**Background**

We build a small benchtop mill with stepper-driven axes. Its cross slide needs a ball screw, complete with a nut that drives the saddle. The same assembly is sold as a spare, so owners must be able to fit it without altering the machine. We need 2,000 a year.

**Goals**

- Push the saddle with 1,000 N either way and survive 1,500 N peaks when a cutter jams.
- Need no more than 0.9 N m at the shaft for 1,000 N.
- Reach 3 m/min at 1,000 rev/min, the motor's limit.
- Have at most 0.05 mm of axial play.
- Last 300 km at 1,000 N (5,000 hours at a mean 1 m/min).
- Give at least 200 mm of travel with the whole nut on the thread.
- Keep out chips of 0.5 mm and larger.
- Weigh at most 1 kg unpacked, for the lower parcel rate.
- Cost about €60 to make.

**Constraints**

- The bearing shoulders are 278 mm apart. Both bearing seats are 10 mm h6; the far bearing is 8 mm wide.
- At the drive end, bearings, hub and washer stack 57 mm from the shoulder. An M8 nut, ISO 4032, clamps them. The hub takes a 4 × 4 × 14 mm key, centred 45.5 mm from the shoulder.
- The saddle has a clamping slot, 20 mm long in the feed direction. It begins 18 mm above the screw's axis and ends 40 mm above it. It needs at least 15 mm of height to grip, and then holds what it grips against turning and tilting.
- Below the slot, the nut travels in a tunnel 46 mm wide, with 17 mm free below the axis.
- The mill's grease fitting is M8 × 1 and reaches the nut from the front side through a window.
- The axis is horizontal. The motor holds position and the machine's limits end the travel.
- The screw works at 10 to 40 °C among chips, oil and coolant mist.

---

## What the thrust and the motor ask for

Thrust passes from the shaft through the balls and the nut to the saddle. The working case is 1,000 N and the peak 1,500 N, both ways. Speed and torque bracket the lead:

- At 1,000 rev/min, 3 m/min needs at least 3 mm of lead.
- At 90% efficiency, a 4 mm lead needs 1,000 × 0.004 / (2π × 0.9) = 0.71 N m. A 5 mm lead needs 0.88 N m, which leaves almost nothing for grease drag.

I take 4 mm, one start, right hand.

## Choosing the layout

| Choice | Taken | Alternative | Why it loses |
|---|---|---|---|
| Ball circle | 16 mm | 12 mm | The groove's root would be about 9.6 mm, leaving no full shoulder above the 10 mm seat |
| | | 20 mm | The threaded length alone gains about 0.23 kg, taking the assembly to 1.08 kg |
| Nut | Rectangular, with a block on top | Round, with a flange | M5 heads round a 28 mm body need a 45 mm flange: 22.5 mm below the axis, where 17 is free. Cut flat to fit, it would still need a bracket up to the slot |
| Saddle connection | Separate block | Nut and block in one | 24 × 40 × 22 mm, or 21 cm³, of alloy steel becomes chips |
| Play | One nut, graded balls | Two nuts set against each other | Without inner wiper seats they take 78 mm. That leaves exactly 200 mm of travel and no room for a spacer, and doubles the dearest piece |
| Ball return | Three small deflectors | Bent tube | It would fit at the side, but needs bending, a clamp and screws |

The nut is 44 × 40 × 28 mm. On 278 mm of thread it travels 278 − 44 = 234 mm.

## Taking up play without a second nut

The balls are 2.381 mm (3/32 inch). They leave 1.6 mm of land between turns in the nut; 1/8 inch balls would leave about 0.8 mm.

Each groove is a gothic arch of two R1.25 arcs, with centres 0.035 mm either side of the middle. The arcs' centres lie at radius 8.04 mm on the shaft and 7.96 mm in the nut. Ignoring the helix angle, which lessens it, axial play as drawn is 2 × (√(0.119² − 0.08²) − 0.07) = 0.036 mm, with contact at about 48°. Grading the balls after lapping corrects the grooves' size errors.

## Getting the balls back over the crest

Each circuit is one turn. A deflector lifts the balls over the shaft's crest and puts them back one lead earlier. The path is about 52 mm long and 21 balls fill 50 mm of it, so they have room to roll.

At the top a ball's centre is 9.15 mm from the axis. The ball clears the 7.8 mm crest radius by 0.16 mm and the channel's roof by 0.21 mm. At the pocket's rim the channel still stands proud of the nut's groove, and a bare steel edge would catch the balls. A ground lead-in of the channel's own R1.4 therefore carries it on and runs out into the groove, at all six mouths.

About 290° of each turn bears load: 41 mm at a 2.5 mm ball spacing, or 16 balls. With 48 balls in three circuits, each carries 1,000 / 48 / sin 48° = 28 N.

I estimate a dynamic rating of 5,600 N, still to be tested. That gives 5.6³ = 176 million turns, or about 700 km. Two circuits would rate about 3,950 N and last some 250 km, short of the 300 km asked.

The deflectors sit in the underside, top and rear, square to the faces. The front stays free for the grease port. Its 1.5 mm passage opens in an idle turn, one lead beyond the last circuit.

## Carrying thrust into the saddle

The block is 20 × 40 × 22 mm. Its top stands 36 mm above the axis, so the slot grips 18 mm of its height, less a 0.4 mm edge chamfer. Two M6 × 25 screws hold it. Heads standing on top would reach 42 mm and strike the slot's 40 mm roof, so they are sunk. Their recesses cut the block's sides, leaving 11.5 mm of full grip there, under the 15 needed. The buyer must confirm that the slot clamps the end faces, or the recesses must move.

Class 12.9 screws at 15 N m clamp with about 15 / (0.2 × 0.006) = 12,500 N each. At a friction of 0.12 the joint holds 3,000 N, twice the peak. The thrust acts 14 mm below the seat, giving 1,500 × 0.014 = 21 N m. The screws resist with 25,000 × 0.0076 = 190 N m, so the seat stays closed.

A second pair of tapped holes lets the block be turned round and fitted at the nut's other end.

## Shaft ends

The shaft is 355 mm long. Its 54 mm journal is shorter than the 57 mm stack, so the end nut clamps the stack and not the journal's end. When thrust pulls through that nut, the 6.2 mm neck carries 1,500 / 30.2 = 50 MPa, plus its tightening. The 25 N m usual for an M8 would add 25 / (0.2 × 0.008) / 30.2 = 517 MPa, beyond C45's yield, so a lower torque must be worked out and stated. At the keyway a 7.5 mm circle of steel remains, and the 1.06 N m that 1,500 N needs gives it 13 MPa in shear.

## Keeping chips out

A plastic ring at each end of the nut has a rib that runs in the shaft's groove with 0.2 mm of gap. It does not rub, so it takes no torque. A set screw stands in a closed dimple and stops the ring from turning or walking out.

## Materials and processes at 2,000 a year

| Piece | Material | Process | What it asks of the shape |
|---|---|---|---|
| Nut | 16MnCr5 | Milled, bored and grooved; lead-ins ground; case-hardened; top ground; groove lapped | Groove runs out into the wiper seats; round pockets reached from outside |
| Shaft | C45 | Turned, groove chased, keyway milled, track induction hardened, seats ground, track lapped | Centre holes, wheel reliefs, round-ended keyway |
| Deflector, 3 | PA6 | Moulded | Channel open toward the shaft, sides flared 6° |
| Wiper, 2 | PA6 | Moulded | Rib under one turn, so the mould needs no unscrewing; side pin for the dimple |
| Connecting block | C45 | Milled from flat bar, seat ground | Two set-ups |

Rolling the shaft's groove is quick, but 2,000 × 0.278 = 556 m of thread a year is little to spread dies over. Grinding both grooves would cost more than lapping them. The nut's case-hardening steel gives a hard track over a tough core.

Bought parts are 63 balls, two M3 × 4 set screws and two M6 × 25 cap screws.

## Building it from the inside out

1. Slide the deflectors into their pockets from the bore and glue them from outside.
2. Lay the graded balls in grease, held by a mandrel.
3. Wind the shaft in, pushing the mandrel out.
4. Wind on the wipers and fit their set screws. The block will cover one of these.
5. Fit the block and tighten its screws.

## Check against the brief

| Target | Verdict |
|---|---|
| 1,000 N, peaks of 1,500 N | To be tested. The block joint holds by calculation, the neck only at a lower nut torque, still to be set; I estimate a static ball rating of 9 kN |
| 0.9 N m at 1,000 N | To be tested; 0.71 N m calculated before drag |
| 3 m/min | Met: 4 m/min |
| Play 0.05 mm | To be tested after lapping; under 0.04 mm drawn |
| 300 km | To be tested; about 700 km estimated |
| 200 mm travel | Met: 234 mm |
| 0.5 mm chips | Met: gap 0.2 mm, under 0.4 mm with all play to one side |
| 1 kg | Met: 0.85 kg |
| Tunnel and slot | Met if the slot clamps the end faces: 40 mm wide, 14 mm below the axis, top at 36 mm, over 17 mm gripped |
| Bearings, hub, end nut, grease fitting | Met: shoulders 278 mm apart; 10 mm seats, the far one 10 mm long for 8; key centre at 45.5 mm, M8 thread from 57 mm; port M8 × 1 |
| €60 | Not costed; quotes must settle it before release. The single nut, moulded deflectors, separate block and lapped grooves serve it |
| 10 to 40 °C, oil, coolant mist | Not shown: rust, PA6's swelling and the epoxy's bond must be tested in coolant |

Weak spots I accept, save the two marked open:

- Fine dust passes the wipers.
- Lead is not corrected after hardening. An even error, which I put at up to 0.1%, must be taken out in the control's steps per millimetre. Open: the buyer must say whether owners fitting a spare may do that; if not, the lead must be corrected after hardening.
- With no deflector in the front, the balls' load is not quite even round the axis.
- Only 0.7 mm of steel separates one M6 hole from the grease port, so that hole cannot go deeper.
- If the saddle's slot grips loosely, the offset thrust tilts the nut and overloads some balls.
- The 4 mm key that the hub dictates is a size above the standard one for a 10 mm shaft.
- The shaft has no stops, so out of the machine the nut can run off and lose its balls. Open: spares need a removable stop at each end of the thread, which isn't in the model yet.
- The ball return must be proved on first pieces.

design.py (build123d, millimetres) builds the pieces and their assembly, and ends with product, the parts list, where each made piece names the folder of its shop programs. Its other words: bodies: what moves as one, the first standing still; joins: how the copies of a body hold; joints: a tree, each at 0 in the pose drawn; order: each copy with the way it comes from, and how far; show: about six seconds of the product at work; stands: false if it is held, hung or bolted down; mounted: what a wall, door or bench holds; comes_out: pulls right out; part_of: the larger machine; carries: the load of its use; yearly: how many are made in a year; spec: the ratings, loads, sizes and flows of such a product.

FILE: design.py
"""Ball screw 16 x 4 with a block nut, for the cross slide of a benchtop mill."""
from bisect import bisect
from itertools import accumulate, pairwise
from math import atan, cos, degrees, pi, radians, sin, tan

from build123d import *


# Ball track: right hand, one start. It lies along X; angles run from +Z toward -Y.
LEAD, BALL_CIRCLE_D = 4, 16
BALL_D, BALLS_PER_CIRCUIT = 2.381, 21  # 3/32 inch, graded at assembly to suit the lapped grooves
FLANK_R, ARCH_OFFSET, ARCH_RISE = 1.25, 0.035, 0.04  # gothic arch: under 0.04 of axial play, about 50 degrees of contact under thrust

# Shaft
SHAFT_D, TRACK_L = 15.6, 278
CREST_R, CREST_RISE = 0.4, 0.05  # the blend begins above the balls' track and runs out just above the crest
TIP_D, TIP_PITCH, TIP_L, TIP_CHAMFER = 8, 1.25, 13, 0.8  # M8, for an ISO 4032 nut
NECK_D, NECK_L = 6.2, 3
JOURNAL_D, JOURNAL_L, STUB_L = 10, 54, 10  # h6 seats for bearings of 10 mm bore (51100, 6000)
END_CHAMFER = 0.5
RELIEF_D, RELIEF_L = 9.6, 1  # run-outs for the grinding wheel
KEY_W, KEY_L, KEY_START = 4, 14, 1.5  # for a DIN 6885 key 4 x 4 x 14 in the mill's own hub, one size over a stock 10 mm hub's
KEY_DEPTH = 2.5
CENTRE_D, CENTRE_ANGLE, CENTRE_PILOT_D, CENTRE_PILOT_L = 2.65, 60, 1.25, 2.5  # DIN 332 A centre holes

# Nut
NUT_L, NUT_W, NUT_H, EDGE = 44, 40, 28, 0.4
BORE_D = 16.5
STEP_D = 21
STEP_L, STEP_R = 5, 0.8
BOLT_D, BOLT_PITCH, BOLT_DX, BOLT_DY = 6, 1, 28, 30  # four M6
BOLT_THREAD_L, BOLT_DRILL_L = 11, 12.5
SET_D, SET_PITCH, SET_X = 3, 0.5, 2.5  # M3, one over each wiper
SET_L = 4
PORT_D, PORT_PITCH, PORT_X = 8, 1, 29  # M8 x 1; the machine's DIN 71412 nipple or oil line closes it
PORT_THREAD_L, PORT_DRILL_L = 7.5, 9  # flat-bottomed
PASSAGE_D, PASSAGE_X = 1.5, 31  # it opens in the root of the idle turn beyond the last circuit
POCKET_D, POCKET_X = 8, 20
# One deflector in each face that the grease port leaves free, as angles along the helix.
CIRCUITS = (-540, 0, 630)  # underside, top, rear
# At both mouths of each pocket a ground lead-in carries the deflector's channel on, and runs out into the groove.
LEAD_IN_D, LEAD_IN_ANGLE, LEAD_IN_RISE = 12, 12, 0.25  # the wheel, its place, and its rise over the ball circle

# Deflector
PLUG_D, PLUG_TOP = 7.8, 13.4  # 0.1 a side for the epoxy; its back lies just below the nut's top
FACE_R, LUG_REACH, LUG_ANGLES = 8.05, 5.2, (10, 50)
CHANNEL_R, CHANNEL_WALL, CHANNEL_FLARE = 1.4, 1.5, 6
CHANNEL_ANGLES = range(-36, 37, 3)  # the channel's sections stand on the balls' path here
RETURN_ANGLE = 20  # half the arc of the S
RISE_ANGLE, RISE = 26, 1.15  # half the arc of the rise over the crest, and its height

# Wiper
WIPER_D, WIPER_EDGE = 20.85, 0.5
WIPER_L, WIPER_GAP = 4.9, 0.2  # it clears the shaft's crest and groove by the gap
DIMPLE_D, DIMPLE_DEPTH = 3.2, 0.8  # the set screw's tip stands in it: the ring can neither turn nor slide out
RIB_ANGLE = 340  # under one turn, so that the mould opens without unscrewing

# Connecting block
BLOCK_L, BLOCK_H, BLOCK_CORNER = 20, 22, 1.5
RECESS_W, RECESS_DEPTH = 11, 6.5
CLEARANCE_D, CAP_L = 6.6, 25

SHOULDER_X, KEY_ANGLE = -91, 20

PITCH_R = BALL_CIRCLE_D / 2
HELIX_ANGLE = degrees(atan(LEAD / (pi * BALL_CIRCLE_D)))
TRACK_START = TIP_L + JOURNAL_L
TRACK_END = TRACK_START + TRACK_L
SHAFT_L = TRACK_END + STUB_L
KEY_X = TIP_L + KEY_START + KEY_L / 2
GROOVE_X = (POCKET_X + LEAD / 2) % LEAD  # the nut's groove passes over the top here
SHAFT_GROOVE_X = TRACK_START + (GROOVE_X + LEAD * KEY_ANGLE / 360 - SHOULDER_X) % LEAD
BOLT_HOLES = [((NUT_L + i * BOLT_DX) / 2, j * BOLT_DY / 2) for i in (-1, 1) for j in (-1, 1)]
BLOCK_HOLES = [(x - NUT_L + BLOCK_L, y) for x, y in BOLT_HOLES[2:]]
SET_HOLES = [(SET_X, 0), (NUT_L - SET_X, 0)]
WIPER_X = STEP_L - WIPER_L / 2
DIMPLE_AT = Vector(WIPER_X - SET_X, 0, WIPER_D / 2 - DIMPLE_DEPTH)
RIB_PHASE = (NUT_L - WIPER_X - GROOVE_X) * 360 / LEAD % 360  # from the dimple to the middle of the rib
CENTRE_DEPTH = CENTRE_D / 2 / tan(radians(CENTRE_ANGLE / 2))
DRILL_POINT = tan(radians(20))  # height of a 140 degree point for each mm of radius
AXIS = Plane((0, 0, 0), x_dir=(0, 0, 1), z_dir=(1, 0, 0))
STANDING, HANGING = (Align.CENTER, Align.CENTER, Align.MIN), (Align.CENTER, Align.CENTER, Align.MAX)


def screw(angle):
    """A move along the helix."""
    return Pos(LEAD * angle / 360, 0, 0) * Rot(angle, 0, 0)


def wind(section, start, end):
    """A section in the XZ plane, swept along the helix between two angles."""
    path = Wire([Edge.make_helix(LEAD, LEAD * (end - start) / 360, PITCH_R)]).moved(AXIS.location)
    return Solid.sweep(section.face(), path, is_frenet=True).moved(screw(start))


def groove_section(inside):
    """The gothic arch; on the shaft it blends into the crests."""
    centre_r = PITCH_R - ARCH_RISE if inside else PITCH_R + ARCH_RISE
    with BuildSketch(Plane.XZ, mode=Mode.PRIVATE) as section:
        with Locations((ARCH_OFFSET, centre_r)):
            Circle(FLANK_R)
        with Locations((-ARCH_OFFSET, centre_r)):
            Circle(FLANK_R, mode=Mode.INTERSECT)
        if not inside:
            blend_r = SHAFT_D / 2 + CREST_RISE
            with Locations((0, blend_r)):
                Rectangle(0.95 * LEAD, 1.5 * FLANK_R, align=(Align.CENTER, Align.MIN))
            fillet(section.vertices().group_by(Axis.Y)[1].filter_by_position(Axis.X, -FLANK_R, FLANK_R), CREST_R)
    return section.sketch


def make_shaft():
    """Origin: on the axis, in the end of the threaded tip."""
    shoulders = [0, TIP_L - NECK_L, TIP_L, TRACK_START - RELIEF_L, TRACK_START, TRACK_END, TRACK_END + RELIEF_L, SHAFT_L]
    diameters = [TIP_D, NECK_D, JOURNAL_D, RELIEF_D, SHAFT_D, RELIEF_D, JOURNAL_D]
    with BuildPart() as shaft:
        with BuildSketch() as outline:
            for (start, end), d in zip(pairwise(shoulders), diameters):
                with Locations((start, 0)):
                    Rectangle(end - start, d / 2, align=Align.MIN)
            levels = outline.vertices().group_by(Axis.Y)
            journal = levels[-2].sort_by(Axis.X)
            chamfer([journal[0], journal[-1], *levels[-1]], END_CHAMFER)
            chamfer(outline.vertices().group_by(Axis.Y)[2], TIP_CHAMFER)
        revolve(axis=Axis.X)
        with Locations(AXIS, -AXIS.offset(SHAFT_L)):
            Cone(CENTRE_D / 2, 0, CENTRE_DEPTH, align=STANDING, mode=Mode.SUBTRACT)
            Cylinder(CENTRE_PILOT_D / 2, CENTRE_PILOT_L, align=STANDING, mode=Mode.SUBTRACT)
        with BuildSketch(Plane.XY.offset(JOURNAL_D / 2)):
            with Locations((KEY_X, 0)):
                SlotOverall(KEY_L, KEY_W)
        extrude(amount=-KEY_DEPTH, mode=Mode.SUBTRACT)
        turn = wind(groove_section(inside=False), 180, 540)
        for first in (-2, -1):  # even turns, then odd ones
            with Locations([(SHAFT_GROOVE_X + n * LEAD, 0) for n in range(first, TRACK_L // LEAD + 1, 2)]):
                add(turn, mode=Mode.SUBTRACT)
    return shaft.part


def tapped_hole(d, pitch, thread_l, drill_l, point=DRILL_POINT):
    """A blind thread below z = 0, with its core hole and the drill's point."""
    core_r = (d - pitch) / 2
    with BuildPart(mode=Mode.PRIVATE) as hole:
        with BuildSketch(Plane.XZ):
            Polygon((0, 0), (0, -drill_l - core_r * point), (core_r, -drill_l), (core_r, -thread_l),
                    (d / 2, -thread_l), (d / 2, 0), align=None)
        revolve(axis=Axis.Z)
    return hole.part


def make_nut():
    """Origin: on the axis, in the face toward the drive end."""
    bolt_hole = tapped_hole(BOLT_D, BOLT_PITCH, BOLT_THREAD_L, BOLT_DRILL_L)
    port = tapped_hole(PORT_D, PORT_PITCH, PORT_THREAD_L, PORT_DRILL_L, point=0)
    with BuildPart() as nut:
        Box(NUT_L, NUT_W, NUT_H, align=(Align.MIN, Align.CENTER, Align.CENTER))
        chamfer(nut.edges().filter_by(Axis.Z), EDGE)
        chamfer(nut.edges().group_by(Axis.Z)[0] + nut.edges().group_by(Axis.Z)[-1], EDGE)
        with BuildSketch() as bore:
            Rectangle(NUT_L, BORE_D / 2, align=Align.MIN)
            with Locations((0, 0), (NUT_L - STEP_L, 0)):
                Rectangle(STEP_L, STEP_D / 2, align=Align.MIN)
            fillet(bore.vertices().group_by(Axis.Y)[-1].sort_by(Axis.X)[1:3], STEP_R)
        revolve(axis=Axis.X, mode=Mode.SUBTRACT)
        turn = wind(groove_section(inside=True), -90, 270)
        with Locations([(GROOVE_X + n * LEAD, 0) for n in range(NUT_L // LEAD)]):
            add(turn, mode=Mode.SUBTRACT)
        with Locations(DEFLECTOR_SEATS):
            Cylinder(POCKET_D / 2, NUT_W / 2, align=STANDING, mode=Mode.SUBTRACT)
        with Locations(LEAD_INS):
            Torus(LEAD_IN_D / 2 - CHANNEL_R, CHANNEL_R, mode=Mode.SUBTRACT)
        with Locations([(x, y, NUT_H / 2) for x, y in BOLT_HOLES]):
            add(bolt_hole, mode=Mode.SUBTRACT)
        with Locations(SET_HOLES):
            Cylinder(SET_D / 2, NUT_H / 2, align=STANDING, mode=Mode.SUBTRACT)
        with Locations(Location((PORT_X, -NUT_W / 2, 0), (90, 0, 0))):
            add(port, mode=Mode.SUBTRACT)
            with Locations((PASSAGE_X - PORT_X, 0)):
                Cylinder(PASSAGE_D / 2, NUT_W / 2, align=HANGING, mode=Mode.SUBTRACT)
    return nut.part


def ball_centre(angle):
    """One circuit, with its deflector on top at x = 0: over the crest in an S, then round the groove."""
    swing = sin(pi / 2 * max(-1, min(1, angle / RETURN_ANGLE)))
    radius = PITCH_R + RISE * cos(pi / 2 * min(1, abs(angle) / RISE_ANGLE)) ** 2
    return Vector(LEAD * (angle / 360 - swing / 2), -radius * sin(radians(angle)), radius * cos(radians(angle)))


def circuit_balls():
    """Ball centres at even distances round one circuit."""
    points = [ball_centre(tenth / 10) for tenth in range(-1800, 1801)]
    run = [0, *accumulate((b - a).length for a, b in pairwise(points))]
    return [points[bisect(run, run[-1] * (n + 0.5) / BALLS_PER_CIRCUIT)] for n in range(BALLS_PER_CIRCUIT)]


def return_channel():
    """A U-section along the S, open toward the shaft."""
    with BuildSketch(mode=Mode.PRIVATE) as section:
        with BuildLine():
            roof = CenterArc((0, 0), CHANNEL_R, CHANNEL_FLARE, 180 - 2 * CHANNEL_FLARE)
            Polyline(roof @ 1, roof @ 1 + (roof % 1) * CHANNEL_WALL, roof @ 0 - (roof % 0) * CHANNEL_WALL, roof @ 0)
        make_face()
    stations = [(ball_centre(angle), ball_centre(angle + 1) - ball_centre(angle - 1)) for angle in CHANNEL_ANGLES]
    return Solid.make_loft([Plane(at, Vector(0, 0, 1).cross(way), way) * section.wire() for at, way in stations])


def make_deflector():
    """Origin: on the screw's axis. Two half-round lugs sit in the nut's idle groove as balls would, and line the channel up."""
    with BuildSketch(Plane.XZ) as lug:
        with Locations((LEAD / 2, PITCH_R)):
            Circle(BALL_D / 2)
    with BuildPart() as deflector:
        half_round = wind(lug.sketch, *LUG_ANGLES)
        add([half_round, half_round.rotate(Axis.Z, 180)])
        Cylinder(LUG_REACH, PLUG_TOP, align=STANDING, mode=Mode.INTERSECT)
        Cylinder(PLUG_D / 2, PLUG_TOP, align=STANDING)
        Cylinder(FACE_R, 3 * LUG_REACH, rotation=(0, 90, 0), mode=Mode.SUBTRACT)
        add(return_channel(), mode=Mode.SUBTRACT)
    return deflector.part


def make_wiper():
    """Origin: its centre; +X points out of the nut, and the dimple is on top."""
    rib = offset(groove_section(inside=False), -WIPER_GAP)
    with BuildPart() as wiper:
        with BuildSketch(AXIS):
            Circle(WIPER_D / 2)
            Circle(SHAFT_D / 2 + WIPER_GAP, mode=Mode.SUBTRACT)
        extrude(amount=WIPER_L / 2, both=True)
        chamfer(wiper.edges().filter_by(GeomType.CIRCLE).sort_by(SortBy.RADIUS)[-2:], WIPER_EDGE)
        add(wind(rib, -RIB_ANGLE / 2, RIB_ANGLE / 2), rotation=(RIB_PHASE, 0, 0))
        Box(WIPER_L, 2 * WIPER_D, 2 * WIPER_D, mode=Mode.INTERSECT)
        with Locations(DIMPLE_AT):
            Cylinder(DIMPLE_D / 2, WIPER_D, align=STANDING, mode=Mode.SUBTRACT)
    return wiper.part


def make_connecting_block():
    """Origin: the middle of the lower edge that faces the drive end."""
    with BuildPart() as block:
        Box(BLOCK_L, NUT_W, BLOCK_H, align=(Align.MIN, Align.CENTER, Align.MIN))
        chamfer(block.edges().filter_by(Axis.Z), BLOCK_CORNER)
        chamfer(block.edges().group_by(Axis.Z)[0] + block.edges().group_by(Axis.Z)[-1], EDGE)
        with BuildSketch(Plane.XY.offset(BLOCK_H)):
            for x, y in BLOCK_HOLES:
                SlotCenterPoint((x, 2 * y), (x, y), RECESS_W)
        extrude(amount=-RECESS_DEPTH, mode=Mode.SUBTRACT)
        with Locations(BLOCK_HOLES):
            Hole(CLEARANCE_D / 2)
    return block.part


def make_cap_screw():
    """ISO 4762 M6."""
    head_d, head_h, key, socket_depth, cone_depth, edge = 10, 6, 5, 3.3, 1.2, 0.6
    with BuildPart() as cap:
        Cylinder(head_d / 2, head_h, align=STANDING)
        fillet(cap.edges().sort_by(Axis.Z)[-1], edge)
        Cylinder(BOLT_D / 2, CAP_L, align=HANGING)
        chamfer(cap.edges().sort_by(Axis.Z)[0], edge)
        with BuildSketch(Plane.XY.offset(head_h)):
            RegularPolygon(key / 2, 6, major_radius=False)
        extrude(amount=-socket_depth, mode=Mode.SUBTRACT)
        with Locations((0, 0, head_h - socket_depth)):
            Cone(0, key / 2 - 0.1, cone_depth, align=HANGING, mode=Mode.SUBTRACT)
    return cap.part


def make_set_screw():
    """ISO 4026 M3."""
    key, socket_depth, edge = 1.5, 1.5, 0.4
    with BuildPart() as grub:
        Cylinder(SET_D / 2, SET_L, align=HANGING)
        chamfer(grub.edges().sort_by(Axis.Z)[0], edge)
        with BuildSketch():
            RegularPolygon(key / 2, 6, major_radius=False)
        extrude(amount=-socket_depth, mode=Mode.SUBTRACT)
    return grub.part


def make_ball():
    with BuildPart() as ball:
        Sphere(BALL_D / 2)
    return ball.part


def way_in(seat, inward):
    """From a seat or the groove toward the axis, then out along the bore."""
    return [list((seat * Pos(inward)).position - seat.position), [-NUT_L, 0, 0]]


DEFLECTOR_SEATS = [Pos(POCKET_X, 0, 0) * screw(angle) for angle in CIRCUITS]
MOUTH = Pos(-LEAD / 2, 0, 0) * screw(LEAD_IN_ANGLE) * Pos(0, 0, PITCH_R + LEAD_IN_RISE) * Rot(0, 0, HELIX_ANGLE)
WHEEL = Location((0, 0, CHANNEL_R - LEAD_IN_D / 2), (0, 90, 0))  # the lead-in's centre and axis, from the mouth
LEAD_INS = [seat * Rot(0, 0, side) * MOUTH * WHEEL for seat in DEFLECTOR_SEATS for side in (0, 180)]
BALLS = [(seat, centre) for seat in DEFLECTOR_SEATS for centre in circuit_balls()]
AXIS_AT = (0, 0, NUT_H / 2)

if __name__ == "__main__":
    deflector, ball, wiper = make_deflector(), make_ball(), make_wiper()
    set_screw, cap_screw = make_set_screw(), make_cap_screw()
    axis = Pos(AXIS_AT)
    assembly = Compound(children=[
        axis * make_nut(),  # Nut-1
        axis * Location((SHOULDER_X - TRACK_START, 0, 0), (KEY_ANGLE, 0, 0)) * make_shaft(),  # Shaft-1
        *[axis * seat * deflector for seat in DEFLECTOR_SEATS],  # Deflector
        *[axis * seat * Pos(centre) * ball for seat, centre in BALLS],  # Ball
        axis * Location((WIPER_X, 0, 0), (0, 0, 180)) * wiper,  # Wiper-1
        axis * Pos(NUT_L - WIPER_X, 0, 0) * wiper,  # Wiper-2
        *[axis * Pos(x, y, DIMPLE_AT.Z + SET_L) * set_screw for x, y in SET_HOLES],  # Set screw
        Pos(NUT_L - BLOCK_L, 0, NUT_H) * make_connecting_block(),  # Connecting block-1
        *[Pos(x, y, NUT_H + BLOCK_H - RECESS_DEPTH) * cap_screw for x, y in BOLT_HOLES[2:]],  # Cap screw
    ])

STROKE = (NUT_L - TRACK_L - SHOULDER_X, -SHOULDER_X)  # the whole nut stays on the track
THRUST, TORQUE = 1000, 0.9  # N and N m in use
WOUND_ON = {"lead": LEAD, "at": AXIS_AT}
product = {
    "name": "Ball screw 16 x 4 with block nut",
    "yearly": 2000,
    "part_of": "benchtop milling machine",
    "stands": False,
    "mounted": ["Connecting block-1"],  # the saddle holds it; the machine's bearings also carry the shaft
    "pieces": {
        "Nut": {"folder": "nut", "material": "case-hardening steel 16MnCr5", "finish": "steel"},
        "Shaft": {"folder": "shaft", "material": "steel C45", "finish": "polished steel"},
        "Deflector": {"folder": "deflector", "material": "PA6", "finish": "#b8401c plastic"},
        "Wiper": {"folder": "wiper", "material": "PA6", "finish": "#c4c8d0 plastic"},
        "Connecting block": {"folder": "block", "material": "steel C45", "finish": "steel"},
        "Ball": {"bought": f"BALL {BALL_D}"},
        "Set screw": {"bought": f"ISO4026 M{SET_D}x{SET_L}", "finish": "blackened steel"},  # set with threadlocker
        "Cap screw": {"bought": f"ISO4762 M{BOLT_D}x{CAP_L}", "finish": "blackened steel"},  # class 12.9 at 15 N m
    },
    "bodies": {"nut": ["Nut-1"], "shaft": ["Shaft-1"]},
    # The lugs carry the balls' outward push; epoxy seals each pocket and keeps its plug from sinking onto the shaft.
    "joins": [[f"Deflector-{n + 1}", "Nut-1", "glue"] for n in range(len(CIRCUITS))],
    "joints": [{"name": "feed", "type": "screw", "on": "nut", "moves": "shaft", "at": AXIS_AT, "axis": [1, 0, 0],
                "pitch": LEAD, "range": [360 * x / LEAD for x in STROKE], "comes_out": True}],
    "order": [
        {"put": ["Nut-1"]},
        *[{"put": [f"Deflector-{n + 1}"], "path": way_in(seat, (0, 0, -PITCH_R - 2))} for n, seat in enumerate(DEFLECTOR_SEATS)],
        # Grease and a mandrel, which the shaft pushes out, hold the balls meanwhile; neither is drawn
        *[{"put": [f"Ball-{n + 1}"], "path": way_in(seat, (0, -centre.Y, -centre.Z))} for n, (seat, centre) in enumerate(BALLS)],
        {"put": ["Shaft-1"], "from": [-1, 0, 0], "travel": 200, **WOUND_ON},
        {"put": ["Wiper-1"], "from": [-1, 0, 0], "travel": 168, **WOUND_ON},
        {"put": ["Wiper-2"], "from": [1, 0, 0], "travel": 160, **WOUND_ON},
        {"put": ["Set screw-1", "Set screw-2"], "from": [0, 0, 1], "travel": 10},
        {"put": ["Connecting block-1"], "from": [0, 0, 1], "travel": 20},
        {"put": ["Cap screw-1", "Cap screw-2"], "from": [0, 0, 1], "travel": 35},
    ],
    "carries": [{"on": ["Shaft-1"], "newtons": THRUST, "way": [1, 0, 0]}],
    "spec": {"size": [SHAFT_L, NUT_W, NUT_H + BLOCK_H], "grams": 850, "mates": [["Shaft-1", "M8"], ["Nut-1", "M8x1"]],
             "loads": [{"on": "Shaft-1", "newtons": THRUST, "way": [1, 0, 0], "at": [SHOULDER_X, 0, NUT_H / 2]},
                       {"joint": "feed", "newton_metres": TORQUE}]},
    "show": [{"move": {"feed": 5400}, "seconds": 2}, {"move": {"feed": -7200}, "seconds": 3}, {"move": {"feed": 0}, "seconds": 2}],
}
